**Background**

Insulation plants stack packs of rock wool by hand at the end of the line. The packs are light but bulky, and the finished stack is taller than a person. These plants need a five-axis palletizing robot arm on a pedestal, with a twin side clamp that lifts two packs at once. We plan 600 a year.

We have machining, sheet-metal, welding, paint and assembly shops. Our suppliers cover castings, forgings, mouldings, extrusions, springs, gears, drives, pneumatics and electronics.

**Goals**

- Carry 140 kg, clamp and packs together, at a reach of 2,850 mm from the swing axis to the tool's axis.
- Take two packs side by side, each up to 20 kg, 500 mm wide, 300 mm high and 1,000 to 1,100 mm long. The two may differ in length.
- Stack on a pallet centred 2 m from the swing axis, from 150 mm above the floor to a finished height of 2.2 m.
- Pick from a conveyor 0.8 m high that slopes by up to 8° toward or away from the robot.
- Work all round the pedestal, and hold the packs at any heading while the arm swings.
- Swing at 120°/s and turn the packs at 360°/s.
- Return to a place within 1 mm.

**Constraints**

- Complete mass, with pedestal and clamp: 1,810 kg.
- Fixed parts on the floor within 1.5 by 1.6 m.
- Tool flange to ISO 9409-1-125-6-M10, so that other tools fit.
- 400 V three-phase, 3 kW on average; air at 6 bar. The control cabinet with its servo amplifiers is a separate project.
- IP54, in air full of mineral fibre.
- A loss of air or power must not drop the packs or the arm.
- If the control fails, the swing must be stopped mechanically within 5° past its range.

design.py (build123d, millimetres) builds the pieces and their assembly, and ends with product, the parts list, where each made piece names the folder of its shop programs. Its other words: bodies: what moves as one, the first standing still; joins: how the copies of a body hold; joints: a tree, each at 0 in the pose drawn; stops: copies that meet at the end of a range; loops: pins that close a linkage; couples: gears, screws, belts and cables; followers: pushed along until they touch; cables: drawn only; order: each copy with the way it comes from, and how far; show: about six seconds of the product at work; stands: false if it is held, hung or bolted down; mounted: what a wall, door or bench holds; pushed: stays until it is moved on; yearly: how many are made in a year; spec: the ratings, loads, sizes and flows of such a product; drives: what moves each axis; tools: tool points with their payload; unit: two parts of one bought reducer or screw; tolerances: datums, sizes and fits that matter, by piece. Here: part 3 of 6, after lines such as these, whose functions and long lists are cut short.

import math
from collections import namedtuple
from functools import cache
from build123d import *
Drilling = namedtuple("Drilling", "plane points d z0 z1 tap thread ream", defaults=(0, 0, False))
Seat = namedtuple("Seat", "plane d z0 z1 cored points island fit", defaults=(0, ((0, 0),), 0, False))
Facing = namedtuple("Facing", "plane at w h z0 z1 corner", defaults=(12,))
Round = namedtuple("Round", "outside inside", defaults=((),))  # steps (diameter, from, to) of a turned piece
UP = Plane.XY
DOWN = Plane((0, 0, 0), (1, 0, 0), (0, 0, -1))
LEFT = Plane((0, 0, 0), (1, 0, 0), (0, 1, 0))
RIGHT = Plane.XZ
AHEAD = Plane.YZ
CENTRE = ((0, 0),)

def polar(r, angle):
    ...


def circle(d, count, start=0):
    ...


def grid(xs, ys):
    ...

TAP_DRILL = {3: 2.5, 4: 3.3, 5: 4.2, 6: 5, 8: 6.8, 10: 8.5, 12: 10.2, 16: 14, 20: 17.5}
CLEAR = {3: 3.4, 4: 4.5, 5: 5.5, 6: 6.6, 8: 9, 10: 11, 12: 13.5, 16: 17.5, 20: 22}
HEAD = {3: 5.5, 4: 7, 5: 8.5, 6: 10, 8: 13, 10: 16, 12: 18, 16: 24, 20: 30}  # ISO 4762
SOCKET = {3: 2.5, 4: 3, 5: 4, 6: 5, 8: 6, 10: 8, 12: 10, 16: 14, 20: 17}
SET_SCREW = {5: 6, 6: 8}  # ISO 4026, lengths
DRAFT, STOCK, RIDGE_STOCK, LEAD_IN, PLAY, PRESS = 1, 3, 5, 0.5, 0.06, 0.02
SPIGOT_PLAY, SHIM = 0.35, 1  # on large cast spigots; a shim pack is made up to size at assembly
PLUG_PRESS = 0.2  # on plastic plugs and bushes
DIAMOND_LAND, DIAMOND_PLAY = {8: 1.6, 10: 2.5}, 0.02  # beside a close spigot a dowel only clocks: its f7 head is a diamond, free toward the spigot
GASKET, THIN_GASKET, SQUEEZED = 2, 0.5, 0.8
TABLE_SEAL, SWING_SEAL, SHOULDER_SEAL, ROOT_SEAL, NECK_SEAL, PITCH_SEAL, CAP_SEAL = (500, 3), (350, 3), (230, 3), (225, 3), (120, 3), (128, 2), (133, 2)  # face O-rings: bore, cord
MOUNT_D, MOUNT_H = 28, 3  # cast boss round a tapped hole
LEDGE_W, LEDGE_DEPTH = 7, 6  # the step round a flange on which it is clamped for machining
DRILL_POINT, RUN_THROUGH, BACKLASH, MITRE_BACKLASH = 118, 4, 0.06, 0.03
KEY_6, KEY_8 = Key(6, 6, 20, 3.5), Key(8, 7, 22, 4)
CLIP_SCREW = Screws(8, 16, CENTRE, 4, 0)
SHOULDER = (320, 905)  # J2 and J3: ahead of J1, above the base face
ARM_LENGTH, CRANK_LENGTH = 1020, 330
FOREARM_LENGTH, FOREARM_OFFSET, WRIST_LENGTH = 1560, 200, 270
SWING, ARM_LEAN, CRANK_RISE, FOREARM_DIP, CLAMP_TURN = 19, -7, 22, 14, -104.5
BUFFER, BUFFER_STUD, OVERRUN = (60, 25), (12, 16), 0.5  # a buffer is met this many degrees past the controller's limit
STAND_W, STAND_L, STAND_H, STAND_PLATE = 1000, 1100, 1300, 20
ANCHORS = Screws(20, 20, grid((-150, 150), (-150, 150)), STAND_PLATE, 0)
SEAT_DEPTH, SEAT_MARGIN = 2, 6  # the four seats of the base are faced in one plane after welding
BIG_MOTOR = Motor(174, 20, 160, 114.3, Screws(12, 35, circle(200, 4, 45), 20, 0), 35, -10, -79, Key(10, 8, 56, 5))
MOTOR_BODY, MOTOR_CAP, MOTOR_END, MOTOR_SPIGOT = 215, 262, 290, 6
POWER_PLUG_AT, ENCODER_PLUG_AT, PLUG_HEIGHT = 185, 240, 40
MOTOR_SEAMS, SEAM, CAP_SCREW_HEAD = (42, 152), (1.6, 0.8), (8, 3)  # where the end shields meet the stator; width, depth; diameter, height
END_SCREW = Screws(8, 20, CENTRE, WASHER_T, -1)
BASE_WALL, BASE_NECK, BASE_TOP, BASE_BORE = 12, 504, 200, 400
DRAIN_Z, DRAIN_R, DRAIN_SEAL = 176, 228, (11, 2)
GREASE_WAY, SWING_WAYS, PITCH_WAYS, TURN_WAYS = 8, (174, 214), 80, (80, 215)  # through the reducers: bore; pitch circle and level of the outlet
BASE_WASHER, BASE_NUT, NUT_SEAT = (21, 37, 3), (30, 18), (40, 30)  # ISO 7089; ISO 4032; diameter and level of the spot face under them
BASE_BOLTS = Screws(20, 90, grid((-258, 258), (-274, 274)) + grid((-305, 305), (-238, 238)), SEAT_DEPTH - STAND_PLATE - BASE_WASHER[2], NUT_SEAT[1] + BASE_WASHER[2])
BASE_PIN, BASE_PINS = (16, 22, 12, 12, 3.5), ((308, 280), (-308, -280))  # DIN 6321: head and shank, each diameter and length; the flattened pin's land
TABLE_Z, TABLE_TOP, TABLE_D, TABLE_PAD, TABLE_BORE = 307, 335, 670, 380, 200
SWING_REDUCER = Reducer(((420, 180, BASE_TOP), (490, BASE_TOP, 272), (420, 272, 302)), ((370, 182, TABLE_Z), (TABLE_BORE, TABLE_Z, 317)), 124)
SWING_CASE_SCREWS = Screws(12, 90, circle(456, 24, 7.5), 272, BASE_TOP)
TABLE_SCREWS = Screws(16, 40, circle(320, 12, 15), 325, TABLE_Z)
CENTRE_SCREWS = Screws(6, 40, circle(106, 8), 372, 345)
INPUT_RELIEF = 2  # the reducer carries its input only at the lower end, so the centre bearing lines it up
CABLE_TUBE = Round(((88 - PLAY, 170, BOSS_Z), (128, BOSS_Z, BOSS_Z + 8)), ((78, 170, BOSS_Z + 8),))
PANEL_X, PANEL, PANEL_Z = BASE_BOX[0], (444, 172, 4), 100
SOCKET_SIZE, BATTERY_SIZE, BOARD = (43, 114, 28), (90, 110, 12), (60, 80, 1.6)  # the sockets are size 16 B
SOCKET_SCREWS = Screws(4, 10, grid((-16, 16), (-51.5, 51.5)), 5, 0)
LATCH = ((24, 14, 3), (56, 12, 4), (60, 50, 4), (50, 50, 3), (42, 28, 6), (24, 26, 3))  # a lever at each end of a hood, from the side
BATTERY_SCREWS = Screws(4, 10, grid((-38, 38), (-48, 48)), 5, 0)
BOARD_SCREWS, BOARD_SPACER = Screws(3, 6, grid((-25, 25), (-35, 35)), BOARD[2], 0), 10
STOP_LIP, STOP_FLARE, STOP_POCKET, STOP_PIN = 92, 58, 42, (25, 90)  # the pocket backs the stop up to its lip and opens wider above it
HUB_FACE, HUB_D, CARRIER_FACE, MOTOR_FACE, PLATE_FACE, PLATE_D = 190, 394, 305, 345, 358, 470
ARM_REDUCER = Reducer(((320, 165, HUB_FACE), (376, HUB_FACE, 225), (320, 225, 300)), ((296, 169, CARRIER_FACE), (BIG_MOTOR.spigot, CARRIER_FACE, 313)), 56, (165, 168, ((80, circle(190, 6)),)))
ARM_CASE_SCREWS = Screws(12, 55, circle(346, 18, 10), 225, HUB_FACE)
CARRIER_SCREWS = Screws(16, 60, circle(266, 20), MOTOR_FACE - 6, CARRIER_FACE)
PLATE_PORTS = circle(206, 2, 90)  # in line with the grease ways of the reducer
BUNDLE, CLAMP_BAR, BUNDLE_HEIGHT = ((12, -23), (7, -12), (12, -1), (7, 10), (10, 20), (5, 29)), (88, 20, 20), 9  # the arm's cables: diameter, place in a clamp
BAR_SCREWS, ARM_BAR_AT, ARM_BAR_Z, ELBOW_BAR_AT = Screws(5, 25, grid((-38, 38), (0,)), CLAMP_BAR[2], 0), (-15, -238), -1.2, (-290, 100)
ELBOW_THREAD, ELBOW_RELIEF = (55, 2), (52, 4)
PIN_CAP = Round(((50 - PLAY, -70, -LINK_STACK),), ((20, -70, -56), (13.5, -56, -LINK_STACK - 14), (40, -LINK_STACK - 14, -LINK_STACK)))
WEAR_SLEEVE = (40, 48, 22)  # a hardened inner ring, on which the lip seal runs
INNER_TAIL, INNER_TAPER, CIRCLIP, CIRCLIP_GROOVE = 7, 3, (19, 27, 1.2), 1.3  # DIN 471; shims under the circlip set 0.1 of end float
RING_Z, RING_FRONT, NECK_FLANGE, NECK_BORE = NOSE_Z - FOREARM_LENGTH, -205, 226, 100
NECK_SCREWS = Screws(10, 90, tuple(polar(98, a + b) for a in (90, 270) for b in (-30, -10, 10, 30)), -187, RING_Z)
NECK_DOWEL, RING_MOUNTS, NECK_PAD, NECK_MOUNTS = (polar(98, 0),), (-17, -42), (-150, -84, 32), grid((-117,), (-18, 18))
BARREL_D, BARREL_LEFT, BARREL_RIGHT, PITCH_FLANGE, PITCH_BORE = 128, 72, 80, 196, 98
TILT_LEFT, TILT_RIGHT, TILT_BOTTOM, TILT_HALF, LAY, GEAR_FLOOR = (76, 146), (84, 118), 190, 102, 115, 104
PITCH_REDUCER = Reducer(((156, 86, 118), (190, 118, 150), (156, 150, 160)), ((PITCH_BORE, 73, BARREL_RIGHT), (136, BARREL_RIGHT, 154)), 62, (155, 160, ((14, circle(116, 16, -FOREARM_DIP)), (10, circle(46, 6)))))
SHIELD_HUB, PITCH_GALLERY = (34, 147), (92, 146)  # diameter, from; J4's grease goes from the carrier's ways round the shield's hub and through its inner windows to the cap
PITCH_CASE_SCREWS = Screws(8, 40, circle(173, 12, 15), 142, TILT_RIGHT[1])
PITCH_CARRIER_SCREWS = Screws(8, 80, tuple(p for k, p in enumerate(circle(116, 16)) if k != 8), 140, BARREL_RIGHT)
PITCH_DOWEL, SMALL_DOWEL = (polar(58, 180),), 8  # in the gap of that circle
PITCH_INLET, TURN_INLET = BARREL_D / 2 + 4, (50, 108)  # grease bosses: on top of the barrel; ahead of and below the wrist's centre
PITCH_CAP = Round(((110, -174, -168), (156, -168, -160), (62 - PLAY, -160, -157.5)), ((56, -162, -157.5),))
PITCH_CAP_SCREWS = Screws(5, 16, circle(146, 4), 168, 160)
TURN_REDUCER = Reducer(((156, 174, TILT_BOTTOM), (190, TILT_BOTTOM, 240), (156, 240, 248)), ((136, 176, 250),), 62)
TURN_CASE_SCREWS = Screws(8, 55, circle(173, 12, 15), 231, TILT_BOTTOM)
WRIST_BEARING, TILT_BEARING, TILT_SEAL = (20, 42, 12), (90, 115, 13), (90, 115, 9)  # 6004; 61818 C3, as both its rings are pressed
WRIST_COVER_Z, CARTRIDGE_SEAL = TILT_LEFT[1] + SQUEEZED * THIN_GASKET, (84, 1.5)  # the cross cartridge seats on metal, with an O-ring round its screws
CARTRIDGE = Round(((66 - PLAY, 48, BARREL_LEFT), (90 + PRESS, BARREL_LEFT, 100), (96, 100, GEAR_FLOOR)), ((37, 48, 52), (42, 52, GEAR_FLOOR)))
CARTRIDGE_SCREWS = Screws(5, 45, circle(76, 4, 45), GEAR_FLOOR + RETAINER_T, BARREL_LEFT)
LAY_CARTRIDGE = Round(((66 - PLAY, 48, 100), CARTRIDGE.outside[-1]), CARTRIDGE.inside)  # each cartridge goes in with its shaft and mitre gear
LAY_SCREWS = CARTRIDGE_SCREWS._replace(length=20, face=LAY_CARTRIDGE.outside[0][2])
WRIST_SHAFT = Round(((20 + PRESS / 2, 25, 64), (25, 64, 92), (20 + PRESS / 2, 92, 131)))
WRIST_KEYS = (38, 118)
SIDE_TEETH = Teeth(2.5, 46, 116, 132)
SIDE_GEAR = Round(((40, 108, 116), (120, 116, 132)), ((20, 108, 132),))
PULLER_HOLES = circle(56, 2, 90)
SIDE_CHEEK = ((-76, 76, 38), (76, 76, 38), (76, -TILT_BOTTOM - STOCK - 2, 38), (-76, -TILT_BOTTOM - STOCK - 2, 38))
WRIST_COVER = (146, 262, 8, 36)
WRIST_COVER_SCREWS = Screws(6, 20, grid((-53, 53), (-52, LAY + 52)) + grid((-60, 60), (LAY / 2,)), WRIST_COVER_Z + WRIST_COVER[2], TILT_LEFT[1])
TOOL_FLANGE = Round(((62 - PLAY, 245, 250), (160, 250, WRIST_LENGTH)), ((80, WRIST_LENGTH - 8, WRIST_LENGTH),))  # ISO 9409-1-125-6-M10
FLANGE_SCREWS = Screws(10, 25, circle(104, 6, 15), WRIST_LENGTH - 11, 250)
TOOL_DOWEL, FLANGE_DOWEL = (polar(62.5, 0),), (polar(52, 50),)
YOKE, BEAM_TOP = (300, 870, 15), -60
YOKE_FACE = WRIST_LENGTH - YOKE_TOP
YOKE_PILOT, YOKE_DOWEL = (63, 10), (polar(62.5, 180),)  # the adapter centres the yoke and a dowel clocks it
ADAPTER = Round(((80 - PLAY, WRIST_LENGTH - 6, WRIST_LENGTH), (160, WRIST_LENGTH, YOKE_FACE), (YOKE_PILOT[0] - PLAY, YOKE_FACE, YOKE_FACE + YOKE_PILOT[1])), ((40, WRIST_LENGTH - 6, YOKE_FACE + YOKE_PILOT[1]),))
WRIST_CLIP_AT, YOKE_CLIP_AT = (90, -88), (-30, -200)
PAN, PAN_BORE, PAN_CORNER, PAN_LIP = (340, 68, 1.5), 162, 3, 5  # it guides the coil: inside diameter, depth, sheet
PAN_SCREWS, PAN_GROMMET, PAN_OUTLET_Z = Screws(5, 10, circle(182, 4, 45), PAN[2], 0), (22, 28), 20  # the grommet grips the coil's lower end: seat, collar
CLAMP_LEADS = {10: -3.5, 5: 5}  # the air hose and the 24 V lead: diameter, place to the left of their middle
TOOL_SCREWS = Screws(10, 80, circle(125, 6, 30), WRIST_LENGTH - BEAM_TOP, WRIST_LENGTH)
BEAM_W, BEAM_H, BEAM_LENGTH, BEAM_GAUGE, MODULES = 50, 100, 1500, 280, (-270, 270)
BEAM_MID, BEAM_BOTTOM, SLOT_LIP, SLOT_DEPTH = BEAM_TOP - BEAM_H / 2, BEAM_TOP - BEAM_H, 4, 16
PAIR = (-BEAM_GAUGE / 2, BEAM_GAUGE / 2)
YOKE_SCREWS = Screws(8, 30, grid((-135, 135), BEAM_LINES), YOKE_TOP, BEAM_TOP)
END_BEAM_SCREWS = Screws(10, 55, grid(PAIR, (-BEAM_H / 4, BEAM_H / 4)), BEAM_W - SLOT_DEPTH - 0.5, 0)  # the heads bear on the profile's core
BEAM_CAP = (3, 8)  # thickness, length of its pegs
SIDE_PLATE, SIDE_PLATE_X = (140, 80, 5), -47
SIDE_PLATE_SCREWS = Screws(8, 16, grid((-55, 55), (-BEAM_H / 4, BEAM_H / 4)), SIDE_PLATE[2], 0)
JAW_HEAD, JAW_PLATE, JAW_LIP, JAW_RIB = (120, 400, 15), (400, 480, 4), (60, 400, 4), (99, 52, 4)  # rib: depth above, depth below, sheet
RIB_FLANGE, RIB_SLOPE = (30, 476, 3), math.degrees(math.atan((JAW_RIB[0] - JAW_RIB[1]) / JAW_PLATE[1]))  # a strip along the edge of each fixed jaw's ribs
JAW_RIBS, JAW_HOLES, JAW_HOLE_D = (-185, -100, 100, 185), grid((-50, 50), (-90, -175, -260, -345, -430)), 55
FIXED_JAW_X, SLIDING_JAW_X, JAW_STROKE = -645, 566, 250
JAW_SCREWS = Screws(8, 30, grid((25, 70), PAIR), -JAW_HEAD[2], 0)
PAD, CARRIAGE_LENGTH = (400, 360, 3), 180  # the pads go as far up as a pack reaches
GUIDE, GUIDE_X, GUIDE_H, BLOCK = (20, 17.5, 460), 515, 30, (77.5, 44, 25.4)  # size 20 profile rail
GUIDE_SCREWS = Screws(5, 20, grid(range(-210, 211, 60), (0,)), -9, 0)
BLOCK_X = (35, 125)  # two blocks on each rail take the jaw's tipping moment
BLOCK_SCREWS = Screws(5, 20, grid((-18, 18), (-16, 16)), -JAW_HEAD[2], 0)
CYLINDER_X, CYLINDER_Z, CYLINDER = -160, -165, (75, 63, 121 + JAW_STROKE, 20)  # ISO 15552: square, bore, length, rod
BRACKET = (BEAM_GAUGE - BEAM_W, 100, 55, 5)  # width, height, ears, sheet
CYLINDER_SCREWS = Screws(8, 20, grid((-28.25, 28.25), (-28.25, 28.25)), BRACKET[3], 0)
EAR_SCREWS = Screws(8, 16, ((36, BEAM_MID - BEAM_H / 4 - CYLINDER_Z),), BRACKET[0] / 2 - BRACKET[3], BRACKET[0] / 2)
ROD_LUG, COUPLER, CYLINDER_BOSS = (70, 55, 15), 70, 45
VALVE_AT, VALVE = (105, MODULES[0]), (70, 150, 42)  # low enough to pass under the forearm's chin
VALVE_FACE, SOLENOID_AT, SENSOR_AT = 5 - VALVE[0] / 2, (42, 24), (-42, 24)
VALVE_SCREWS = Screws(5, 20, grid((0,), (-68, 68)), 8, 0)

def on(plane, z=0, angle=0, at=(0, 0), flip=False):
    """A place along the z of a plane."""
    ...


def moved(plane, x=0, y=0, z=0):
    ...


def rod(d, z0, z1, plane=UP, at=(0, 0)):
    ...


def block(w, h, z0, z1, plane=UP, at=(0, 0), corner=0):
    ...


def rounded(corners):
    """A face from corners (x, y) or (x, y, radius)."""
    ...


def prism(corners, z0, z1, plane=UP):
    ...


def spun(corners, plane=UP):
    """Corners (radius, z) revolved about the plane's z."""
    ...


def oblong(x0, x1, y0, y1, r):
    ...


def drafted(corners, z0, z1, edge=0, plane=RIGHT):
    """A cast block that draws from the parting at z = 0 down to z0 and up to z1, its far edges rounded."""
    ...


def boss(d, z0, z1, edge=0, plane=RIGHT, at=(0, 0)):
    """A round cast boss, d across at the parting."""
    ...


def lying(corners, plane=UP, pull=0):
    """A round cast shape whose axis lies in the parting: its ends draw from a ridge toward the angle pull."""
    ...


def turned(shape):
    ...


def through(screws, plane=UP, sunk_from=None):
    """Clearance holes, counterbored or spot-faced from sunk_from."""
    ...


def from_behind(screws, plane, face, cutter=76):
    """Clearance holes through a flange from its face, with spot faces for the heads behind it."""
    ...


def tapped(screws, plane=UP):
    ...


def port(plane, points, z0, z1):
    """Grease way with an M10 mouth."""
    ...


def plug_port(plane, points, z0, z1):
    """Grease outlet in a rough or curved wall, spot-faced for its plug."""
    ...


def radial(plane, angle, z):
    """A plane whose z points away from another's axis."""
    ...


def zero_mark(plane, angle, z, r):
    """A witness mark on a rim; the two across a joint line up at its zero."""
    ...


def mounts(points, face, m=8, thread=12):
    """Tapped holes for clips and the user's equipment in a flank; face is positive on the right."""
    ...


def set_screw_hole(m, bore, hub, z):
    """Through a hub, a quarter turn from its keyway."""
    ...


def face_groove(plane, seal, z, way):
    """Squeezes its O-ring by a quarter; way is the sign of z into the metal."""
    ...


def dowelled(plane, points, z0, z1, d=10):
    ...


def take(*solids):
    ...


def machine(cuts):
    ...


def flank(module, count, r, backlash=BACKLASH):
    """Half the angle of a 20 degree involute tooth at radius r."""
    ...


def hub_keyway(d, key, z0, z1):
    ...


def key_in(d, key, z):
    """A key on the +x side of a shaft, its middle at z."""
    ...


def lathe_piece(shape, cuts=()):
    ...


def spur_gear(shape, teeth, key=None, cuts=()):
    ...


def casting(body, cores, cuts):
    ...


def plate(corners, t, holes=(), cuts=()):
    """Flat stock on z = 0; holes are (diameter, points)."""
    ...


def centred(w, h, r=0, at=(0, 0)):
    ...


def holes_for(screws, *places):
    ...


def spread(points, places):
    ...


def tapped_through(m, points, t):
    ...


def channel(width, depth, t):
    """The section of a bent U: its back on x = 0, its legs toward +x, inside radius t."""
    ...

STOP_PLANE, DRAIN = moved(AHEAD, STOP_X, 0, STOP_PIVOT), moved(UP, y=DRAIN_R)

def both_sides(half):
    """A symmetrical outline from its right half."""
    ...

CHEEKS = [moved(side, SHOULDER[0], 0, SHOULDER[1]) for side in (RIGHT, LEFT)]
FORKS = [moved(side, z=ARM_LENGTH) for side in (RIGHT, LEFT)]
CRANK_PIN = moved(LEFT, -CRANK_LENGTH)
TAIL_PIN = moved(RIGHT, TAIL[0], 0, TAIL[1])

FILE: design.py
WRIST_HOUSING_CUTS = [
    Seat(RIGHT, PITCH_FLANGE + 6, BARREL_RIGHT + STOCK + 1, BARREL_RIGHT, 76), Seat(RIGHT, PITCH_BORE, BARREL_RIGHT, 48, 86, fit=True), *tapped(PITCH_CARRIER_SCREWS, RIGHT),
    Seat(LEFT, BARREL_D + 6, BARREL_LEFT + STOCK + 1, BARREL_LEFT, 50), Seat(LEFT, 66, BARREL_LEFT, 46, 54, fit=True), *tapped(CARTRIDGE_SCREWS, LEFT), face_groove(LEFT, CARTRIDGE_SEAL, BARREL_LEFT, -1),
    Seat(AHEAD, NECK_FLANGE + 8, RING_FRONT - 6, RING_FRONT, 80), Seat(AHEAD, NECK_BORE, RING_FRONT, -160, 88, fit=True), face_groove(AHEAD, NECK_SEAL, RING_FRONT, 1),
    *from_behind(NECK_SCREWS, AHEAD, RING_FRONT), dowelled(AHEAD, NECK_DOWEL, RING_FRONT, RING_FRONT + 13), dowelled(RIGHT, PITCH_DOWEL, BARREL_RIGHT, BARREL_RIGHT - 12, SMALL_DOWEL),
    port(UP, CENTRE, PITCH_INLET, 48), mounts(NECK_MOUNTS, -BARREL_LEFT, 6, 8), zero_mark(RIGHT, 90, BARREL_RIGHT - 6, PITCH_FLANGE / 2)]


@cache
def wrist_housing_body():
    barrel, flange, neck = BARREL_D / 2, PITCH_FLANGE / 2, NECK_FLANGE / 2
    with BuildPart() as body:
        add(lying(((barrel, -BARREL_LEFT - STOCK), (barrel, 50, 5), (flange, 57, 4), (flange, BARREL_RIGHT + STOCK + 0.5)), RIGHT, 90))
        add(lying(((neck - LEDGE_W, RING_FRONT - RIDGE_STOCK), (neck - LEDGE_W, RING_FRONT + LEDGE_DEPTH), (neck, RING_FRONT + LEDGE_DEPTH + 1), (neck, NECK_SCREWS.head + 1, 3),
                   (81, NECK_SCREWS.head + 6, 5), (62, -115, 60), (60, 0)), AHEAD, 90))
        add(boss(MOUNT_D, 0, PITCH_INLET, plane=UP))
        add(drafted(oblong(*NECK_PAD[:2], 0, BARREL_LEFT, 6), -NECK_PAD[2], NECK_PAD[2], 4, UP))
    return body.part


@cache
def wrist_housing_cores():
    with BuildPart() as core:
        add(spun(((0, -116), (29, -110), (29, -50), (53, -49, 5), (53, 50, 3), (45, 56), (45, 120), (0, 128)), RIGHT))
        add(spun(((0, -264), (46, -255), (46, -172), (60, -160, 8), (52.5, -112, 60), (51, -20), (0, -20)), AHEAD))
    return [core.part]


def make_wrist_housing():
    return casting(wrist_housing_body(), wrist_housing_cores(), WRIST_HOUSING_CUTS)


LAY_AXIS, WRIST_CLIP = moved(LEFT, z=-LAY), Plane(on(DOWN, TILT_BOTTOM, 90, WRIST_CLIP_AT))
TILT_BODY_CUTS = [
    Facing(LEFT, (0, LAY / 2), 180, 300, TILT_LEFT[1] + STOCK + 1, TILT_LEFT[1]),
    Seat(LEFT, 126, TILT_LEFT[1], GEAR_FLOOR, 100, ((0, 0), (0, LAY))), Seat(LAY_AXIS, 110, GEAR_FLOOR + STOCK + 1, GEAR_FLOOR), Seat(LAY_AXIS, 98, GEAR_FLOOR, LAY_SCREWS.face),
    Seat(LEFT, TILT_BEARING[1] - PRESS, GEAR_FLOOR, TILT_LEFT[0] - 1, 100, fit=True), Seat(LAY_AXIS, 66, LAY_SCREWS.face, 42, fit=True),
    *tapped(LAY_SCREWS, LAY_AXIS), *tapped(WRIST_COVER_SCREWS, LEFT),
    Facing(RIGHT, (0, -45), 230, 320, TILT_RIGHT[1] + STOCK + 1, TILT_RIGHT[1]), Seat(RIGHT, 156, TILT_RIGHT[1], TILT_RIGHT[0] - 1, 142, fit=True), *tapped(PITCH_CASE_SCREWS, RIGHT),
    Facing(DOWN, (0, -15), 230, 300, TILT_BOTTOM + 7, TILT_BOTTOM), Seat(DOWN, 156, TILT_BOTTOM, 172, 136, fit=True), *tapped(TURN_CASE_SCREWS, DOWN), *tapped(CLIP_SCREW, WRIST_CLIP),
    port(AHEAD, ((0, -TURN_INLET[1]),), TURN_INLET[0], 30), zero_mark(RIGHT, 90, TILT_RIGHT[0] + 6, TILT_HALF - 1.5)]


@cache
def tilt_body_body():
    bottom = SIDE_CHEEK[-1][1]
    with BuildPart() as body:
        add(drafted(SIDE_CHEEK, -TILT_LEFT[1] - STOCK, 0))
        add(drafted(((-TILT_HALF, TILT_HALF, 100), (TILT_HALF, TILT_HALF, 100), (TILT_HALF, -140, 30), (-TILT_HALF, -140, 30)), 0, TILT_RIGHT[1] + STOCK))
        add(drafted(oblong(-TILT_HALF - 2, TILT_HALF + 2, bottom - 1, -146, 10), -TILT_HALF, TILT_HALF + 8, 6))
        add(drafted(((-98, -160, 8), (98, -160, 8), (60, -122, 20), (-60, -122, 20)), -TILT_HALF + 6, TILT_HALF, 5))
    return body.part


@cache
def tilt_body_cores():
    with BuildPart() as gap:
        add(drafted(((-140, -145, 8), (-84, -145), (-56, -124), (56, -124), (84, -145), (140, -145, 8), (140, 140, 8), (-140, 140, 8)), -TILT_LEFT[0], TILT_RIGHT[0]))
        take(boss(88, -100, 46, 16, at=(0, -LAY)), rod(22, 0, TURN_INLET[0], AHEAD, (0, -TURN_INLET[1])))  # hood over the mitre gears, with its grease boss
        add(boss(150, 60, TILT_RIGHT[1] + 35))
        add(boss(110, -TILT_LEFT[1] - 35, 0))
        add(boss(122, -TILT_LEFT[1] - 30, -GEAR_FLOOR - STOCK, at=(0, -LAY)))
        add(boss(122, -TILT_LEFT[1] - 30, -GEAR_FLOOR - STOCK))
    with BuildPart() as room:
        add(boss(72, -46, 36, 8, at=(0, -LAY)))
        add(spun(((0, LAY), (34, LAY), (37, LAY + 14), (37, 156), (72, 160, 8), (74, TILT_BOTTOM + 60), (0, TILT_BOTTOM + 74)), DOWN))
    return [gap.part, room.part]


def make_tilt_body():
    return casting(tilt_body_body(), tilt_body_cores(), TILT_BODY_CUTS)


CARTRIDGE_CUTS = through(CARTRIDGE_SCREWS._replace(head=GEAR_FLOOR))
LAY_CARTRIDGE_CUTS = through(LAY_SCREWS._replace(head=GEAR_FLOOR))
SIDE_GEAR_CUTS = [tapped_through(8, PULLER_HOLES, SIDE_TEETH.z1 - SIDE_TEETH.z0)._replace(plane=UP.offset(SIDE_TEETH.z0))]
WRIST_SHAFT_CUTS = tapped(END_SCREW, UP.offset(SIDE_TEETH.z1))
PITCH_CAP_CUTS = [*through(PITCH_CAP_SCREWS, DOWN), tapped_through(10, CENTRE, PITCH_CAP.inside[0][1] - PITCH_CAP.outside[0][1])._replace(plane=DOWN.offset(-PITCH_CAP.inside[0][1]))]
COVER_PORTS = ((0, -40), (0, LAY + 40))
WRIST_COVER_CUTS = [tapped_through(10, COVER_PORTS, WRIST_COVER[2])]
TOOL_FLANGE_CUTS = [*through(FLANGE_SCREWS, UP, WRIST_LENGTH), Drilling(UP, TOOL_SCREWS.points, TAP_DRILL[10], WRIST_LENGTH, 244, 10, 20), dowelled(UP, TOOL_DOWEL, WRIST_LENGTH, WRIST_LENGTH - 12),
                    dowelled(UP, FLANGE_DOWEL, FLANGE_SCREWS.face, FLANGE_SCREWS.face + 12, SMALL_DOWEL), zero_mark(UP, 0, FLANGE_SCREWS.face + 4, TOOL_FLANGE.outside[-1][0] / 2)]


def make_cross_cartridge():
    return lathe_piece(CARTRIDGE, CARTRIDGE_CUTS)


def make_lay_cartridge():
    return lathe_piece(LAY_CARTRIDGE, LAY_CARTRIDGE_CUTS)


def make_wrist_shaft():
    with BuildPart() as shaft:
        add(turned(WRIST_SHAFT))
        take(*[key_in(WRIST_BEARING[0], KEY_6, z) for z in WRIST_KEYS])
        machine(WRIST_SHAFT_CUTS)
    return shaft.part


def make_side_gear():
    return spur_gear(SIDE_GEAR, SIDE_TEETH, KEY_6, SIDE_GEAR_CUTS)


def make_wrist_cover():
    w, h, t, corner = WRIST_COVER
    return plate(centred(w, h, corner, (0, LAY / 2)), t, [holes_for(WRIST_COVER_SCREWS)], WRIST_COVER_CUTS)


def make_cover_gasket():
    w, h, _, corner = WRIST_COVER
    with BuildPart() as gasket:
        add(plate(centred(w, h, corner, (0, LAY / 2)), THIN_GASKET, [holes_for(WRIST_COVER_SCREWS)]))
        take(block(100, LAY + 116, 0, THIN_GASKET, at=(0, LAY / 2), corner=44))
    return gasket.part


def make_pitch_cap():
    return lathe_piece(PITCH_CAP, PITCH_CAP_CUTS)


def make_tool_flange():
    return lathe_piece(TOOL_FLANGE, TOOL_FLANGE_CUTS)


# ================================================================ clamp
ADAPTER_CUTS = [Drilling(UP, TOOL_SCREWS.points, CLEAR[10], WRIST_LENGTH, YOKE_FACE + 1), dowelled(UP, TOOL_DOWEL, WRIST_LENGTH, WRIST_LENGTH + 14), dowelled(UP, YOKE_DOWEL, YOKE_FACE, YOKE_FACE - 12)]
YOKE_CUTS = [tapped_through(VALVE_SCREWS.m, spread(VALVE_SCREWS.points, (VALVE_AT,)), YOKE[2]), tapped_through(CLIP_SCREW.m, (YOKE_CLIP_AT,), YOKE[2]),
             tapped_through(PAN_SCREWS.m, PAN_SCREWS.points, YOKE[2])]
YOKE_FITS = [Seat(UP, YOKE_PILOT[0], YOKE[2], -0.5, YOKE_PILOT[0] - 2 * STOCK, fit=True), dowelled(UP, YOKE_DOWEL, YOKE[2], -2)]
BEAM_CORES = grid((0,), (-BEAM_H / 4, BEAM_H / 4))
LONG_BEAM_CUTS = [cut for end in (UP, DOWN) for cut in tapped(END_BEAM_SCREWS._replace(points=BEAM_CORES), end.offset(BEAM_LENGTH / 2))]
END_BEAM_CUTS = through(END_BEAM_SCREWS._replace(points=tuple((z, y) for y, z in END_BEAM_SCREWS.points)), AHEAD.offset(-BEAM_W / 2), BEAM_W)


def make_tool_adapter():
    return lathe_piece(ADAPTER, ADAPTER_CUTS)


def yoke_blank(cuts=()):
    return plate(centred(*YOKE[:2], 15), YOKE[2], [(130, grid((-20,), MODULES)), (YOKE_FITS[0].cored, CENTRE)], cuts)


def make_yoke_plate():
    return yoke_blank(YOKE_CUTS + YOKE_HOLES + YOKE_FITS)


YOKE_HOLES = [Drilling(UP, s.points, CLEAR[s.m], YOKE[2], -1) for s in (TOOL_SCREWS, YOKE_SCREWS)]
PAN_OUTLET = radial(UP, -90, PAN_OUTLET_Z)
PAN_CUTS = [*through(PAN_SCREWS), Drilling(PAN_OUTLET, CENTRE, PAN_GROMMET[0], PAN[0] / 2 + PAN[2], PAN[0] / 2 - 2)]


def make_hose_pan():
    """The rim flares, so that no cut edge faces the leads."""
    r, depth, t = PAN[0] / 2, *PAN[1:]
    rim = r + t + PAN_LIP
    with BuildPart() as pan:
        add(spun(((PAN_BORE / 2, 0), (r + t, 0, PAN_CORNER + t), (r + t, depth, PAN_CORNER), (rim, depth), (rim, depth + t), (r, depth + t, PAN_CORNER + t), (r, t, PAN_CORNER), (PAN_BORE / 2, t))))
        machine(PAN_CUTS)
    return pan.part


def beam_section():
    """Outline and voids of the 50 x 100 profile with six 10 mm slots."""
    w, h = BEAM_W / 2, BEAM_H / 2
    slot = [(-5, 0), (-5, SLOT_LIP), (-11, SLOT_LIP), (-11, 11), (-6, SLOT_DEPTH), (6, SLOT_DEPTH), (11, 11), (11, SLOT_LIP), (5, SLOT_LIP), (5, 0)]
    half = [(2 - w, -h), *[(s, d - h) for s, d in slot], (w - 2, -h), (w, 2 - h), *[(w - d, y + s) for _, y in BEAM_CORES for s, d in slot], (w, h - 2)]
    voids = [centred(45, 23)] + [centred(10, 10, at=at) for at in grid((7 - w, w - 7), (7 - h, h - 7))]
    return half + [(-x, -y) for x, y in half], [[c[:2] for c in void] for void in voids]


def beam(length, cuts):
    outline, voids = beam_section()
    with BuildPart() as profile:
        with BuildSketch():
            add(rounded(outline))
            add([rounded(void) for void in voids], mode=Mode.SUBTRACT)
            with Locations(*BEAM_CORES):
                Circle(TAP_DRILL[END_BEAM_SCREWS.m] / 2, mode=Mode.SUBTRACT)
        extrude(amount=length / 2, both=True)
        machine(cuts)
    return profile.part


def make_long_beam():
    return beam(BEAM_LENGTH, LONG_BEAM_CUTS)


def make_end_beam():
    return beam(BEAM_GAUGE + BEAM_W, END_BEAM_CUTS)


def make_side_plate():
    return plate(centred(*SIDE_PLATE[:2], 5), SIDE_PLATE[2], [holes_for(SIDE_PLATE_SCREWS)])


JAW_HEAD_OUTLINE = oblong(-10, JAW_HEAD[0] - 10, -JAW_HEAD[1] / 2, JAW_HEAD[1] / 2, 4)
JAW_HEAD_CUTS = [Drilling(UP, JAW_SCREWS.points, CLEAR[JAW_SCREWS.m], JAW_HEAD[2], -1)]
CARRIAGE_CUTS = [Drilling(UP, spread(BLOCK_SCREWS.points, grid(BLOCK_X, PAIR)), CLEAR[BLOCK_SCREWS.m], JAW_HEAD[2], -1)]


def make_jaw_head():
    return plate(JAW_HEAD_OUTLINE, JAW_HEAD[2], cuts=JAW_HEAD_CUTS)


def make_carriage_plate():
    return plate(oblong(-10, CARRIAGE_LENGTH - 10, -JAW_HEAD[1] / 2, JAW_HEAD[1] / 2, 4), JAW_HEAD[2], [(110, ((100, 0),))], CARRIAGE_CUTS)


def make_jaw_plate():
    w, h, t = JAW_PLATE
    return plate(centred(w, h, 0, (0, -JAW_HEAD[2] - h / 2)), t, [(JAW_HOLE_D, JAW_HOLES)])


def make_face_plate():
    _, h, t = JAW_PLATE
    return plate(centred(PAD[0], h, 5, (0, -JAW_HEAD[2] - h / 2)), t)


def make_jaw_lip():
    return plate(oblong(0, JAW_LIP[0], -JAW_LIP[1] / 2, JAW_LIP[1] / 2, 3), JAW_LIP[2])


def make_jaw_rib():
    above, below, t = JAW_RIB
    return plate(((0, 0), (above, 0), (below, -JAW_PLATE[1]), (0, -JAW_PLATE[1])), t)


def make_rib_flange():
    return plate(centred(*RIB_FLANGE[:2], 2), RIB_FLANGE[2])


def make_jaw_pad():
    return plate(centred(*PAD[:2], 5, (0, -JAW_HEAD[2] - JAW_PLATE[1] + PAD[1] / 2)), PAD[2])


ROD_HEIGHT = CYLINDER_Z - BEAM_BOTTOM + GUIDE_H


def make_rod_lug():
    w, h, t = ROD_LUG
    return plate(((-w / 2, 0), (w / 2, 0), (w / 2, h, 20), (-w / 2, h, 20)), t, [(CLEAR[16], ((0, ROD_HEIGHT),))])


def make_cylinder_bracket():
    width, height, ears, t = BRACKET
    with BuildPart() as bracket:
        add(prism(channel(width, ears, t), -height / 2, height / 2))
        take(rod(CYLINDER_BOSS + 1, 0, t, AHEAD), *[rod(CLEAR[8], 0, t, AHEAD, p) for p in CYLINDER_SCREWS.points])
        take(rod(CLEAR[8], -width, width, RIGHT, EAR_SCREWS.points[0]))
    return bracket.part


# ================================================================ bought parts
def ring(bore, outside, z0, z1, plane=UP):
    return spun(oblong(bore / 2, outside / 2, z0, z1, 0), plane)


def hexagon(across, z0, z1, plane=UP):
    return prism(circle(across / math.cos(math.radians(30)), 6), z0, z1, plane)


def octagon(across, diagonal, z0, z1):
    a, b = across / 2, diagonal / math.sqrt(2) - across / 2
    return prism(((a, -b), (a, b), (b, a), (-b, a), (-a, b), (-a, -b), (-b, -a), (b, -a)), z0, z1)


def ball_row(d, ball, z):
    return Solid.make_torus(d / 2, ball / 2, UP.offset(z))


def unit(solids, less=(), cuts=()):
    with BuildPart() as part:
        add(list(solids))
        if less:
            take(*less)
        machine(cuts)
    return part.part


def screw_thread(male, d, pitch, a, b):
    return {"male": male, "d": d, "pitch": pitch, "from": a, "to": b}


@cache
def make_cap_screw(m, length):
    head = HEAD[m] / 2
    return unit([spun(((0, -length), (m / 2 - 0.6, -length), (m / 2, 0.6 - length), (m / 2, 0), (head, 0), (head, 0.9 * m), (0.88 * head, m), (0, m)))], [hexagon(SOCKET[m], 0.45 * m, m)])


@cache
def make_hex_screw(m, length):
    return unit([spun(((0, -length), (m / 2 - 1, -length), (m / 2, 1 - length), (m / 2, 0), (0, 0))), hexagon(1.5 * m, 0, 0.625 * m)])


@cache
def make_button_screw(m, length):
    head, height = 0.95 * m, 0.55 * m
    return unit([spun(((0, -length), (m / 2 - 0.6, -length), (m / 2, 0.6 - length), (m / 2, 0), (head, 0), (head, 0.4), (0.55 * head, height, 0.6 * m), (0, height)))], [hexagon(0.6 * m, 0.4 * height, height)])


@cache
def make_base_nut():
    across, height = BASE_NUT
    return unit([hexagon(across, 0, height) & spun(((0, 0), (across / 2, 0), (across, height / 2), (across / 2, height), (0, height)))], [rod(BASE_BOLTS.m, 0, height)])


def make_base_pin(flattened):
    d, height, shank, length, land = BASE_PIN
    head = spun(((0, 0), (d / 2, 0), (d / 2, height - 4), (d / 2 - 1, height), (0, height)))
    if flattened:
        head &= prism(both_sides(((land / 2, -d / 2), (shank / 2 + 0.5, 0), (land / 2, d / 2))), 0, height)
    r = (shank + PRESS) / 2
    return unit([head, spun(((0, -length), (r - 1, -length), (r, 1 - length), (r, 0), (0, 0)))])


def make_stop_pin():
    return unit([make_dowel(STOP_PIN[0] + PRESS, STOP_PIN[1])], [rod(16, 0, 24)])


def make_wear_sleeve():
    bore, outside, width = WEAR_SLEEVE
    return lathe_piece(Round(((outside, 0, width),), ((bore, 0, width),)))


def make_pan_grommet():
    seat, collar = PAN_GROMMET
    return unit([rod(seat + 0.6, -6, 0), rod(collar, 0, 3)], [rod(d, -6, 3, at=(side, 0)) for d, side in CLAMP_LEADS.items()])


@cache
def make_washer(size):
    return unit([ring(*size[:2], 0, size[2])])


def make_circlip():
    return unit([ring(*CIRCLIP[:2], 0, CIRCLIP[2])], [block(CIRCLIP[1], 3, 0, CIRCLIP[2], at=(CIRCLIP[1] / 2, 0))])


@cache
def make_buffer():
    (d, height), (m, length) = BUFFER, BUFFER_STUD
    return unit([spun(((0, 0), (d / 2, 0), (d / 2, height, 4), (0, height))), rod(m, -length, 0)])


def make_pin_plug():
    return unit([rod(PIN_CAP.inside[0][0] + PLUG_PRESS, 0, 1.8), rod(48, -1, 0)])


@cache
def make_set_screw(m):
    length = SET_SCREW[m]
    return unit([spun(((0, -length), (m / 2 - 0.6, -length), (m / 2, 0.6 - length), (m / 2, 0), (0, 0)))], [hexagon(m / 2, -0.39 * length, 0)])


@cache
def make_shim(bore, outside, t=SHIM):
    return unit([ring(bore + 0.1, outside, 0, t)])


@cache
def make_face_ring(seal):
    return unit([ball_row(sum(seal), seal[1], 0)])


@cache
def make_dowel(d=10, length=20):
    return unit([spun(((0, 0), (d / 2 - 1, 0), (d / 2, 1), (d / 2, length - 1), (d / 2 - 1, length), (0, length)))])


@cache
def make_diamond_dowel(d=10, length=20):
    """A round shank below, an undercut, and above it a head that bears on two lands, at +y and -y."""
    land, head, neck = DIAMOND_LAND[d] / 2, d - DIAMOND_PLAY, length / 2
    tip = math.sqrt((head / 2) ** 2 - land ** 2)
    relief = prism(((land, -tip), (0.4 * d, 0), (land, tip), (land, d), (d, d), (d, -d), (land, -d)), neck, length)
    return unit([make_dowel(d + PRESS, length)], [ring(head, 2 * d, neck, length), ring(d - 1, 2 * d, neck, neck + 1), relief, Rot(0, 0, 180) * relief])


@cache
def make_key(key):
    return unit([key_in(2 * key.sunk, key, 0)])


@cache
def make_o_ring(seat):
    return unit([ball_row(seat - 2 * O_RING[1] + O_RING[0], O_RING[0], 0)])


O_RING = (2.5, 2, 3.4)  # cord; depth and width of its groove


def o_ring_groove(seat, z):
    return ring(seat - 2 * O_RING[1], seat + 1, z - O_RING[2] / 2, z + O_RING[2] / 2)


@cache
def make_lip_seal(bore, outside, width):
    a, b = bore / 2, outside / 2
    return unit([spun(((a + 1, 0), (b, 0), (b, width), (b - 2, width), (b - 2, 2), (a + 3, 2), (a + 3, width - 1), (0.98 * a, width - 1), (0.98 * a, width - 2.5), (a + 1, 2)))])


@cache
def make_ball_bearing(size, inner):
    bore, outside, width = size
    mean, ball = (bore + outside) / 2, (outside - bore) * 0.28
    if inner:
        return unit([ring(bore, mean - ball * 0.7, 0, width), ball_row(mean, ball, width / 2)])
    return unit([ring(mean + ball * 0.7, outside, 0, width)], [ball_row(mean, ball + 0.1, width / 2)])


@cache
def make_taper_bearing(size, inner):
    """The cone with its rollers, or the cup; the cup's thick end is at z = 0."""
    bore, outside, width = size
    a, b, h = bore / 2, outside / 2, (outside - bore) / 2
    race = lambda z: b - h * (0.36 - 0.2 * z / width)
    if inner:
        return unit([spun(((a, 0), (a + 0.3 * h, 0), (a + 0.3 * h, 2), (race(2) - 0.05, 2), (race(width - 3) - 0.05, width - 3), (a + h / 2, width - 2), (a + h / 2, width), (a, width)))])
    return unit([spun(((race(0), 0), (b, 0), (b, width - 4), (race(width - 4), width - 4)))])


def motor_front(motor):
    return motor.shaft + 7


def plug_socket(motor, d, z):
    return rod(d, motor.body / 2 - 2, motor.body / 2 + 14, AHEAD, (0, z))


def bolt_circle(motor):
    return 2 * math.hypot(*motor.screws.points[0])


def motor_shell(motor, z0, z1, inset=0):
    return octagon(motor.body - 2 * inset, bolt_circle(motor) - HEAD[motor.screws.m] - 6 - 2 * inset, z0, z1)


@cache
def make_motor_case(motor):
    return unit([octagon(motor.flange, bolt_circle(motor) + 2.4 * motor.screws.m, 0, motor.plate), rod(motor.spigot - PLAY, -MOTOR_SPIGOT, 0),
                 motor_shell(motor, motor.plate, MOTOR_BODY), plug_socket(motor, 28, POWER_PLUG_AT)],
                [rod(motor_front(motor) + PLAY, -MOTOR_SPIGOT, 22), rod(motor.body - 16, 22, MOTOR_BODY - 10), rod(20 + PLAY, MOTOR_BODY - 10, MOTOR_BODY),
                 o_ring_groove(motor.spigot, -MOTOR_SPIGOT / 2), *[motor_shell(motor, z, z + SEAM[0], -1) - motor_shell(motor, z, z + SEAM[0], SEAM[1]) for z in MOTOR_SEAMS]], through(motor.screws))


@cache
def make_motor_stator(motor):
    return unit([ring(motor.body / 2 + 2, motor.body - 16, 42, 135), ring(motor.body / 2 + 10, motor.body - 28, 26, 151)])


@cache
def make_motor_rotor(motor):
    return unit([rod(motor.shaft, motor.end, motor.shoulder), rod(motor_front(motor), motor.shoulder, 23), rod(motor.body / 2, 22.1, 140), rod(20, 140, MOTOR_BODY + 20),
                 rod(motor.body - 40, 170, 175), key_in(motor.shaft, motor.key, (motor.end + motor.shoulder) / 2)], cuts=rotor_cuts(motor))


def rotor_cuts(motor):
    return tapped(END_SCREW, DOWN.offset(1 - motor.end))


@cache
def make_motor_brake(motor):
    return unit([ring(24, motor.body - 16, 160, MOTOR_BODY - 10)], [rod(motor.body - 38, 169.8, 175.2)])


@cache
def make_motor_encoder():
    return unit([rod(72, MOTOR_BODY, MOTOR_BODY + 36)], [rod(20.4, MOTOR_BODY, MOTOR_BODY + 21)])


@cache
def make_motor_cap(motor):
    d, (head, height), places = 0.6 * motor.body, CAP_SCREW_HEAD, circle(0.85 * motor.body, 4, 45)
    return unit([motor_shell(motor, MOTOR_BODY, MOTOR_CAP), spun(((0, MOTOR_CAP), (d / 2, MOTOR_CAP), (d / 2 - 3, MOTOR_END, 6), (0, MOTOR_END))),
                 plug_socket(motor, 16, ENCODER_PLUG_AT), *[rod(head, MOTOR_CAP, MOTOR_CAP + height, at=at) for at in places]],
                [rod(motor.body - 8, MOTOR_BODY, MOTOR_CAP - 3), rod(d - 12, MOTOR_CAP - 3, MOTOR_END - 3), *[hexagon(3, MOTOR_CAP + 1, MOTOR_CAP + height, moved(UP, *at)) for at in places]])


@cache
def make_round_plug(d):
    return unit([rod(d + 8, 0, 20), rod(d, 20, PLUG_HEIGHT)], [rod(d, 0, 15)])


def main_bearings(reducer, play=0):
    """The reducer's own two angular contact rows."""
    d = max(step[0] for step in reducer.carrier)
    return [ball_row(d - 3, d / 28 + play, z) for z in (reducer.case[0][1] + 20, reducer.case[-1][2] - 14)]


def reducer_case(reducer, screws, cuts=(), journal=(), hub=()):
    (d, z0, _), flange = reducer.case[:2]
    room, windows = rod(max(step[0] for step in reducer.carrier) + 0.3, z0, reducer.case[-1][2]), []
    if reducer.shield:
        *span, rows = reducer.shield
        room, windows = room.cut(rod(d, *span), *hub), [*input_room([journal]), *[rod(window, *span, at=at) for window, places in rows for at in places]]
    return unit([rod(d - PLAY, *z) for d, *z in reducer.case], [room, *windows, *main_bearings(reducer, 0.3), o_ring_groove(d, z0 + CASE_O_RING)],
                [*through(screws._replace(face=screws.face + 1), UP, flange[2] if flange[2] > screws.head else None), *cuts])


def make_swing_case():
    drain = [Drilling(DRAIN, CENTRE, GREASE_WAY, BASE_TOP, SWING_WAYS[1] + 5), Drilling(radial(UP, 90, SWING_WAYS[1]), CENTRE, GREASE_WAY - 1, TABLE_BORE / 2, DRAIN_R)]
    return reducer_case(SWING_REDUCER, SWING_CASE_SCREWS, [*drain, face_groove(DRAIN, DRAIN_SEAL, BASE_TOP, 1)])


def make_arm_case():
    return reducer_case(ARM_REDUCER, ARM_CASE_SCREWS, journal=ARM_INPUT[0])


def make_pitch_case():
    return reducer_case(PITCH_REDUCER, PITCH_CASE_SCREWS, PITCH_CASE_CUTS, PITCH_INPUT[-1], [rod(*SHIELD_HUB, PITCH_REDUCER.shield[1])])


def make_turn_case():
    return reducer_case(TURN_REDUCER, TURN_CASE_SCREWS, TURN_CASE_CUTS)


CASE_O_RING, PITCH_KEY, TURN_KEY = 7, 69, 153
SWING_INPUT, ARM_INPUT = ((123.9, 215, 235), (150, 235, 265), (SWING_REDUCER.bore - PRESS, 265, 345)), ((40, 165, 180), (70, 180, 200), (40, 200, 255), (55.9, 255, 335))
PITCH_INPUT, TURN_INPUT = ((40, 52, 85), (46, 85, 105), (60, 105, 130), (30, 130, 146), (20, 146, 156)), ((20, 140, 167), (28, 167, 195), (56, 195, 220), (28, 220, 238))
SWING_CARRIER_CUTS, SWING_INPUT_CUTS, ARM_CARRIER_CUTS = [*tapped(TABLE_SCREWS), face_groove(UP, SWING_SEAL, TABLE_Z, -1)], tapped(CENTRE_SCREWS), [*tapped(CARRIER_SCREWS), face_groove(UP, SHOULDER_SEAL, CARRIER_FACE, -1)]
PITCH_CARRIER_CUTS = [*through(PITCH_CARRIER_SCREWS, UP, 154), face_groove(UP, PITCH_SEAL, BARREL_RIGHT, 1), dowelled(UP, PITCH_DOWEL, BARREL_RIGHT, BARREL_RIGHT + 12, SMALL_DOWEL)]
TURN_CARRIER_CUTS = [*tapped(FLANGE_SCREWS), dowelled(UP, FLANGE_DOWEL, FLANGE_SCREWS.face, FLANGE_SCREWS.face - 12, SMALL_DOWEL)]
TURN_OUTLET, TURN_CASE_R = radial(UP, 0, TURN_WAYS[1]), TURN_REDUCER.case[1][0] / 2
TURN_CASE_CUTS = [*plug_port(TURN_OUTLET, CENTRE, TURN_CASE_R, 66), zero_mark(UP, 0, FLANGE_SCREWS.face - 6, TURN_REDUCER.case[2][0] / 2)]
PITCH_CASE_CUTS = [Seat(UP, PITCH_REDUCER.bore, PITCH_CAP_SCREWS.face, 157, fit=True), *tapped(PITCH_CAP_SCREWS), face_groove(UP, CAP_SEAL, PITCH_CAP_SCREWS.face, -1)]


def input_room(steps):
    return [rod(d + 0.2, z0 - 0.1, z1 + 0.1) for d, z0, z1 in steps]

def grease_ways(ways, top, d):
    """Down through a carrier of diameter d, and out to a groove that passes the case's outlet."""
    pitch_circle, level = ways
    return [*[rod(GREASE_WAY, top, level, at=at) for at in circle(pitch_circle, 2)], ring(d - GREASE_WAY, d + 1, level - GREASE_WAY / 2, level + GREASE_WAY / 2),
            *[rod(GREASE_WAY - 1, pitch_circle / 2 - 2, d / 2, radial(UP, a, level)) for a in (0, 180)]]


def make_swing_carrier():
    relief = [rod(d + INPUT_RELIEF, *z) for d, *z in SWING_INPUT[1:]]
    return unit([rod(d - PLAY, *z) for d, *z in SWING_REDUCER.carrier], [*input_room(SWING_INPUT), *relief, rod(110, 180, 196), rod(96, 196, 216), *grease_ways(SWING_WAYS, TABLE_TOP, SWING_REDUCER.carrier[0][0])], SWING_CARRIER_CUTS)


def make_swing_input():
    return unit([rod(*step) for step in SWING_INPUT], [rod(92, 200, 350)], SWING_INPUT_CUTS)


def make_arm_carrier():
    return unit([rod(d - PLAY, *z) for d, *z in ARM_REDUCER.carrier], [*input_room(ARM_INPUT), *[rod(8, 160, CARRIER_FACE, at=at) for at in PLATE_PORTS]], ARM_CARRIER_CUTS)


def make_arm_input():
    seat = (MOTOR_FACE + BIG_MOTOR.end - 1, MOTOR_FACE)
    return unit([rod(*step) for step in ARM_INPUT], [rod(BIG_MOTOR.shaft, *seat), hub_keyway(BIG_MOTOR.shaft, BIG_MOTOR.key, *seat)])


def make_pitch_carrier():
    return unit([rod(d - PLAY, *z) for d, *z in PITCH_REDUCER.carrier], [*input_room(PITCH_INPUT), rod(PITCH_REDUCER.bore, 70, 88), rod(*PITCH_GALLERY, 160), *[rod(GREASE_WAY, 70, 160, at=at) for at in circle(PITCH_WAYS, 2)]], PITCH_CARRIER_CUTS)


def make_pitch_input():
    return unit([rod(*step) for step in PITCH_INPUT], [key_in(PITCH_INPUT[0][0], KEY_8, PITCH_KEY)])


def make_turn_carrier():
    return unit([rod(d - PLAY, *z) for d, *z in TURN_REDUCER.carrier], [*input_room(TURN_INPUT), rod(TURN_REDUCER.bore, 244, 250), *grease_ways(TURN_WAYS, LAY, TURN_REDUCER.carrier[0][0])], TURN_CARRIER_CUTS)


def make_turn_input():
    return unit([rod(*step) for step in TURN_INPUT], [key_in(TURN_INPUT[0][0], KEY_6, TURN_KEY)])


@cache
def make_mitre_gear(size):
    """A stock mitre gear: the cones' apex at the origin, the hub toward +z, a tooth and the keyway on +x."""
    m, n, face, hub, mounting, bore, key, *_ = size
    cone, s = m * n / math.sqrt(2), math.sqrt(0.5)
    at = lambda height, f=1: ((cone + height) * s * f, (cone - height) * s * f)
    small, heights = 1 - face / cone, (-1.25 * m, -0.5 * m, 0.3 * m, 1.1 * m)
    side = [(at(h)[0] / at(h)[1], flank(m, n / s, cone + h, MITRE_BACKLASH) / s) for h in heights]
    gap = [(r, a) for r, a in side] + [(r, 360 / n - a) for r, a in side[::-1]]
    one = Solid.make_loft([Wire.make_polygon([(*polar(r * z, a), z) for r, a in gap]) for z in (at(2 * m, small)[1], at(-2 * m)[1])], True)
    blank = ((bore / 2, at(-1.6 * m, small)[1]), at(-1.6 * m, small), at(m, small), at(m), at(-1.6 * m), (hub / 2, at(-1.6 * m)[1]), (hub / 2, mounting - 2),
             (bore / 2 + 3, mounting), (bore / 2 + LEAD_IN, mounting), (bore / 2, mounting - LEAD_IN))
    return unit([spun(blank)], [hub_keyway(bore, key, 0, mounting), *[Rot(0, 0, 360 * k / n) * one for k in range(n)]], mitre_cuts(size))


def mitre_cuts(size):
    return [set_screw_hole(size.screw, size.bore, size.hub, size.screw_z)]


def make_locknut():
    return unit([ring(ELBOW_THREAD[0], 75, 0, 13)], [Rot(0, 0, a) * block(6, 7, 0, 13, at=(37.5, 0)) for a in (45, 135, 225, 315)])


@cache
def make_grease_nipple():
    return unit([rod(10, -7, 0), hexagon(12, 0, 5), spun(((0, 5), (2.2, 5), (2.2, 9), (3.25, 11), (2, 14), (0, 14)))])


@cache
def make_drain_plug():
    return unit([rod(10, -7, 0), rod(15, 0, 4)], [hexagon(5, -1, 4)])


@cache
def make_anchor_bolt():
    # The stud goes on 170 into the floor
    return unit([rod(ANCHORS.m, -ANCHORS.length, 0), rod(37, 0, 3), hexagon(30, 3, 19), rod(ANCHORS.m, 19, 60)])


@cache
def make_panel_socket():
    w, h, depth = SOCKET_SIZE
    return unit([block(w, h, 0, 5, corner=4), block(w - 4, h - 22, 5, depth, corner=4), block(33, 84, -16, 0, corner=3), *[rod(5, -25, 25, AHEAD, (y, 20)) for y in (-30, 30)]], cuts=through(SOCKET_SCREWS))


@cache
def make_cable_hood():
    w, h, depth = SOCKET_SIZE
    latches = [Rot(0, 0, end) * part for end in (0, 180) for part in (prism(LATCH, -w / 2 - 8, w / 2 + 8, AHEAD), rod(8, -w / 2 - 10, w / 2 + 10, AHEAD, (30, 20)))]
    return unit([block(w + 10, h - 14, 14, 88, corner=9), hexagon(40, 88, 96, moved(UP, y=-12)), rod(36, 96, 110, at=(0, -12)), *latches],
                [block(w - 3.9, h - 21.9, 5, depth, corner=4), *[rod(5.1, -25.1, 25.1, AHEAD, (y, 20)) for y in (-30, 30)]])


def make_battery_box():
    w, h, lid = BATTERY_SIZE
    return unit([block(w, h, 0, 5, corner=5), block(76, 78, -72, lid, corner=4)], cuts=through(BATTERY_SCREWS))


def make_air_union():
    return unit([hexagon(24, 0, 6), rod(18, 6, 22), rod(20, -24, 0)], [rod(7, -24, 22)])


def make_union_nut():
    return unit([hexagon(24, 0, 6)], [rod(20, 0, 6)])


def make_earth_lug():
    return unit([rod(12, 0, 1), block(22, 6, 0, 1, at=(-11, 0)), block(10, 6, 0, 6, at=(-17, 0))], [rod(6.4, 0, 1)])


def make_earth_nut():
    return unit([hexagon(10, 0, 5.2), rod(9, 5.2, 7)], [rod(6, 0, 7)])


@cache
def make_cable_clamp(bundle=BUNDLE, length=CLAMP_BAR[0], screws=BAR_SCREWS):
    return unit([block(length, CLAMP_BAR[1], 0, CLAMP_BAR[2], corner=4)], [rod(d, -15, 15, RIGHT, (x, BUNDLE_HEIGHT)) for d, x in bundle], through(screws))


def make_tube_bush():
    r = (CABLE_TUBE.inside[0][0] + PLUG_PRESS) / 2
    return unit([spun(((r - 5, 15, 2), (r - 5, -9, 7), (r + 4, -9, 1), (r + 4, 0), (r, 0), (r, 14), (r - 1, 15)))])


LANE_ANGLES = (210, 270, 90, 30, 330)  # of the five motors' cables in the cable tube
POWER_LANES, ENCODER_LANES, AIR_LANE = [polar(25, a) for a in LANE_ANGLES], [polar(12, a) for a in LANE_ANGLES], polar(25, 150)
WINDOW_AT, WINDOW_LANES = (17, 644), {12: 636, 7: 654}


def make_tube_grommet():
    holes = ((12, POWER_LANES), (7, ENCODER_LANES), (10, [AIR_LANE]), (5, CENTRE))
    return unit([rod(81, -20, 0), rod(92, 0, 4)], [rod(d, -20, 4, at=at) for d, lanes in holes for at in lanes])


@cache
def make_window_grommet():
    return unit([block(66, 72, -10, 10, at=WINDOW_AT, corner=14)], [rod(d, -10, 10, at=(WINDOW_AT[0], z)) for d, z in WINDOW_LANES.items()])


@cache
def make_board_spacer():
    return unit([hexagon(5.5, 0, BOARD_SPACER), rod(3, -PANEL[2], 0)], [rod(3, 3, BOARD_SPACER)])


def make_zone_switch():
    return unit([block(44, 80, 0, 6, corner=4), block(44, 52, 6, 58, corner=6), rod(30, 58, 95), rod(8, 0, 17, AHEAD, (0, 89))], [rod(CLEAR[5], 0, 6, at=(0, y)) for y in (-33, 33)])


HOSE_CLIP = (-30, 16)


@cache
def make_hose_clip():
    return unit([block(24, 40, 0, 4, at=(0, -8)), rod(32, -12, 12, AHEAD, HOSE_CLIP)], [rod(25, -12, 12, AHEAD, HOSE_CLIP), rod(CLEAR[8], 0, 4)])


def make_beam_cap():
    return unit([block(BEAM_W, BEAM_H, 0, BEAM_CAP[0], corner=3), *[rod(TAP_DRILL[END_BEAM_SCREWS.m] + PLUG_PRESS, -BEAM_CAP[1], 0, at=at) for at in BEAM_CORES]])


@cache
def make_slot_nut(m):
    return unit([block(20, 20, -10.8, -SLOT_LIP), block(20, 9.6, -SLOT_LIP, -0.6)], [rod(m, -11, 0)])


def guide_section(play=0):
    w, h = GUIDE[0] / 2 + play, GUIDE[1] + play
    half = [(w, 0), (w, -8), (w - 3, -11), (w - 3, -13), (w, -16), (w, -h)]
    return half + [(-y, z) for y, z in half[::-1]]


@cache
def make_guide_rail():
    return unit([prism(guide_section(), -GUIDE[2] / 2, GUIDE[2] / 2, AHEAD)], cuts=through(GUIDE_SCREWS, UP, -GUIDE[1]))


GUIDE_BLOCK_CUTS = tapped(BLOCK_SCREWS, UP.offset(-GUIDE_H))


@cache
def make_guide_block():
    return unit([block(*BLOCK[:2], -GUIDE_H, BLOCK[2] - GUIDE_H)], [prism(guide_section(0.04), -BLOCK[0], BLOCK[0], AHEAD)], GUIDE_BLOCK_CUTS)


CYLINDER_CAP, PISTON = 35, 51
BEHIND = Plane((0, 0, 0), (0, 1, 0), (-1, 0, 0))
CYLINDER_CUTS = tapped(CYLINDER_SCREWS, BEHIND) + tapped(CYLINDER_SCREWS, AHEAD.offset(CYLINDER[2]))
CYLINDER_PORTS = (CYLINDER_CAP / 2, CYLINDER[2] - CYLINDER_CAP / 2)
ROD_END = SLIDING_JAW_X + 10 - COUPLER - CYLINDER_X


@cache
def make_cylinder_barrel():
    square, bore, length, rod_d = CYLINDER
    return unit([block(square, square, 0, CYLINDER_CAP, AHEAD, corner=6), block(square - 3, square - 3, 0, length, AHEAD, corner=12), block(square, square, length - CYLINDER_CAP, length, AHEAD, corner=6),
                 rod(CYLINDER_BOSS, -4, length + 20, AHEAD), *[rod(18, -square / 2 - 16, 0, at=(x, 0)) for x in CYLINDER_PORTS]],
                [rod(bore, CYLINDER_CAP, length - CYLINDER_CAP, AHEAD), rod(rod_d + PLAY, length - CYLINDER_CAP, length + 20, AHEAD), rod(30, 10, length - 10, AHEAD),
                 *[rod(6, -square, 0, at=(x, 0)) for x in CYLINDER_PORTS]], CYLINDER_CUTS)


@cache
def make_cylinder_rod():
    front = CYLINDER[2] - CYLINDER_CAP
    return unit([rod(CYLINDER[1] - 0.1, front - PISTON, front, AHEAD), rod(CYLINDER[3], front, ROD_END - 8, AHEAD), rod(16, ROD_END - 8, ROD_END + 24, AHEAD)])


@cache
def make_rod_coupler():
    return unit([hexagon(24, 0, 18), rod(45, 18, 56), hexagon(27, 56, COUPLER), rod(16, COUPLER, COUPLER + 34)], [rod(16, 0, 28)])


@cache
def make_rod_nut():
    return unit([hexagon(24, 0, 12), rod(23, 12, 16)], [rod(16, 0, 16)])


@cache
def make_reed_switch():
    return unit([block(30, 8, -7, 0)])


def make_air_valve():
    w, length, height = VALVE
    return unit([block(w, length, 0, 8, corner=4), block(w - 10, length - 30, 8, height, corner=4), rod(30, VALVE_FACE - 38, VALVE_FACE + 5, AHEAD, SOLENOID_AT)], cuts=through(VALVE_SCREWS) + VALVE_CUTS)


VALVE_CUTS = [port(AHEAD, (SENSOR_AT,), VALVE_FACE, VALVE_FACE + 20)]


def make_pressure_switch():
    return unit([rod(10, -8, 0), hexagon(17, 0, 8), block(30, 30, 8, 38, corner=3)])


# ================================================================ where everything stands
WORLD = Location()
BASE = Pos(0, 0, STAND_H - SEAT_DEPTH) * Rot(0, 0, 90)
TURRET = BASE * Rot(0, 0, SWING)
HUB = TURRET * Pos(SHOULDER[0], 0, SHOULDER[1])
ARM = HUB * Rot(0, ARM_LEAN, 0)
CRANK = HUB * Rot(0, CRANK_RISE, 0)
REAR_LINK = CRANK * Pos(-CRANK_LENGTH, 0, 0) * Rot(0, ARM_LEAN - CRANK_RISE, 0)
ELBOW = ARM * Pos(0, 0, ARM_LENGTH) * Rot(0, FOREARM_DIP - ARM_LEAN, 0)
FOREARM = ELBOW * Pos(0, 0, FOREARM_OFFSET)
WRIST = FOREARM * Pos(FOREARM_LENGTH, 0, 0)
TILT = WRIST * Rot(0, -FOREARM_DIP, 0)
TOOL = TILT * Rot(0, 0, CLAMP_TURN) * on(DOWN)
CLAMP = TILT * Rot(0, 0, CLAMP_TURN) * Pos(0, 0, -WRIST_LENGTH)

SHOULDERS = [TURRET * on(cheek) for cheek in CHEEKS]  # J2 on the right, J3 on the left
FORK_SIDES = [ARM * on(fork) for fork in FORKS]
ELBOW_CAPS = [FORK_SIDES[0] * Rot(0, 0, 180), FORK_SIDES[1]]
PINS = [CRANK * on(CRANK_PIN), ELBOW * on(TAIL_PIN)]
EYE_SIDES = [pin * on(UP, flip=flip) for pin in PINS for flip in (False, True)]
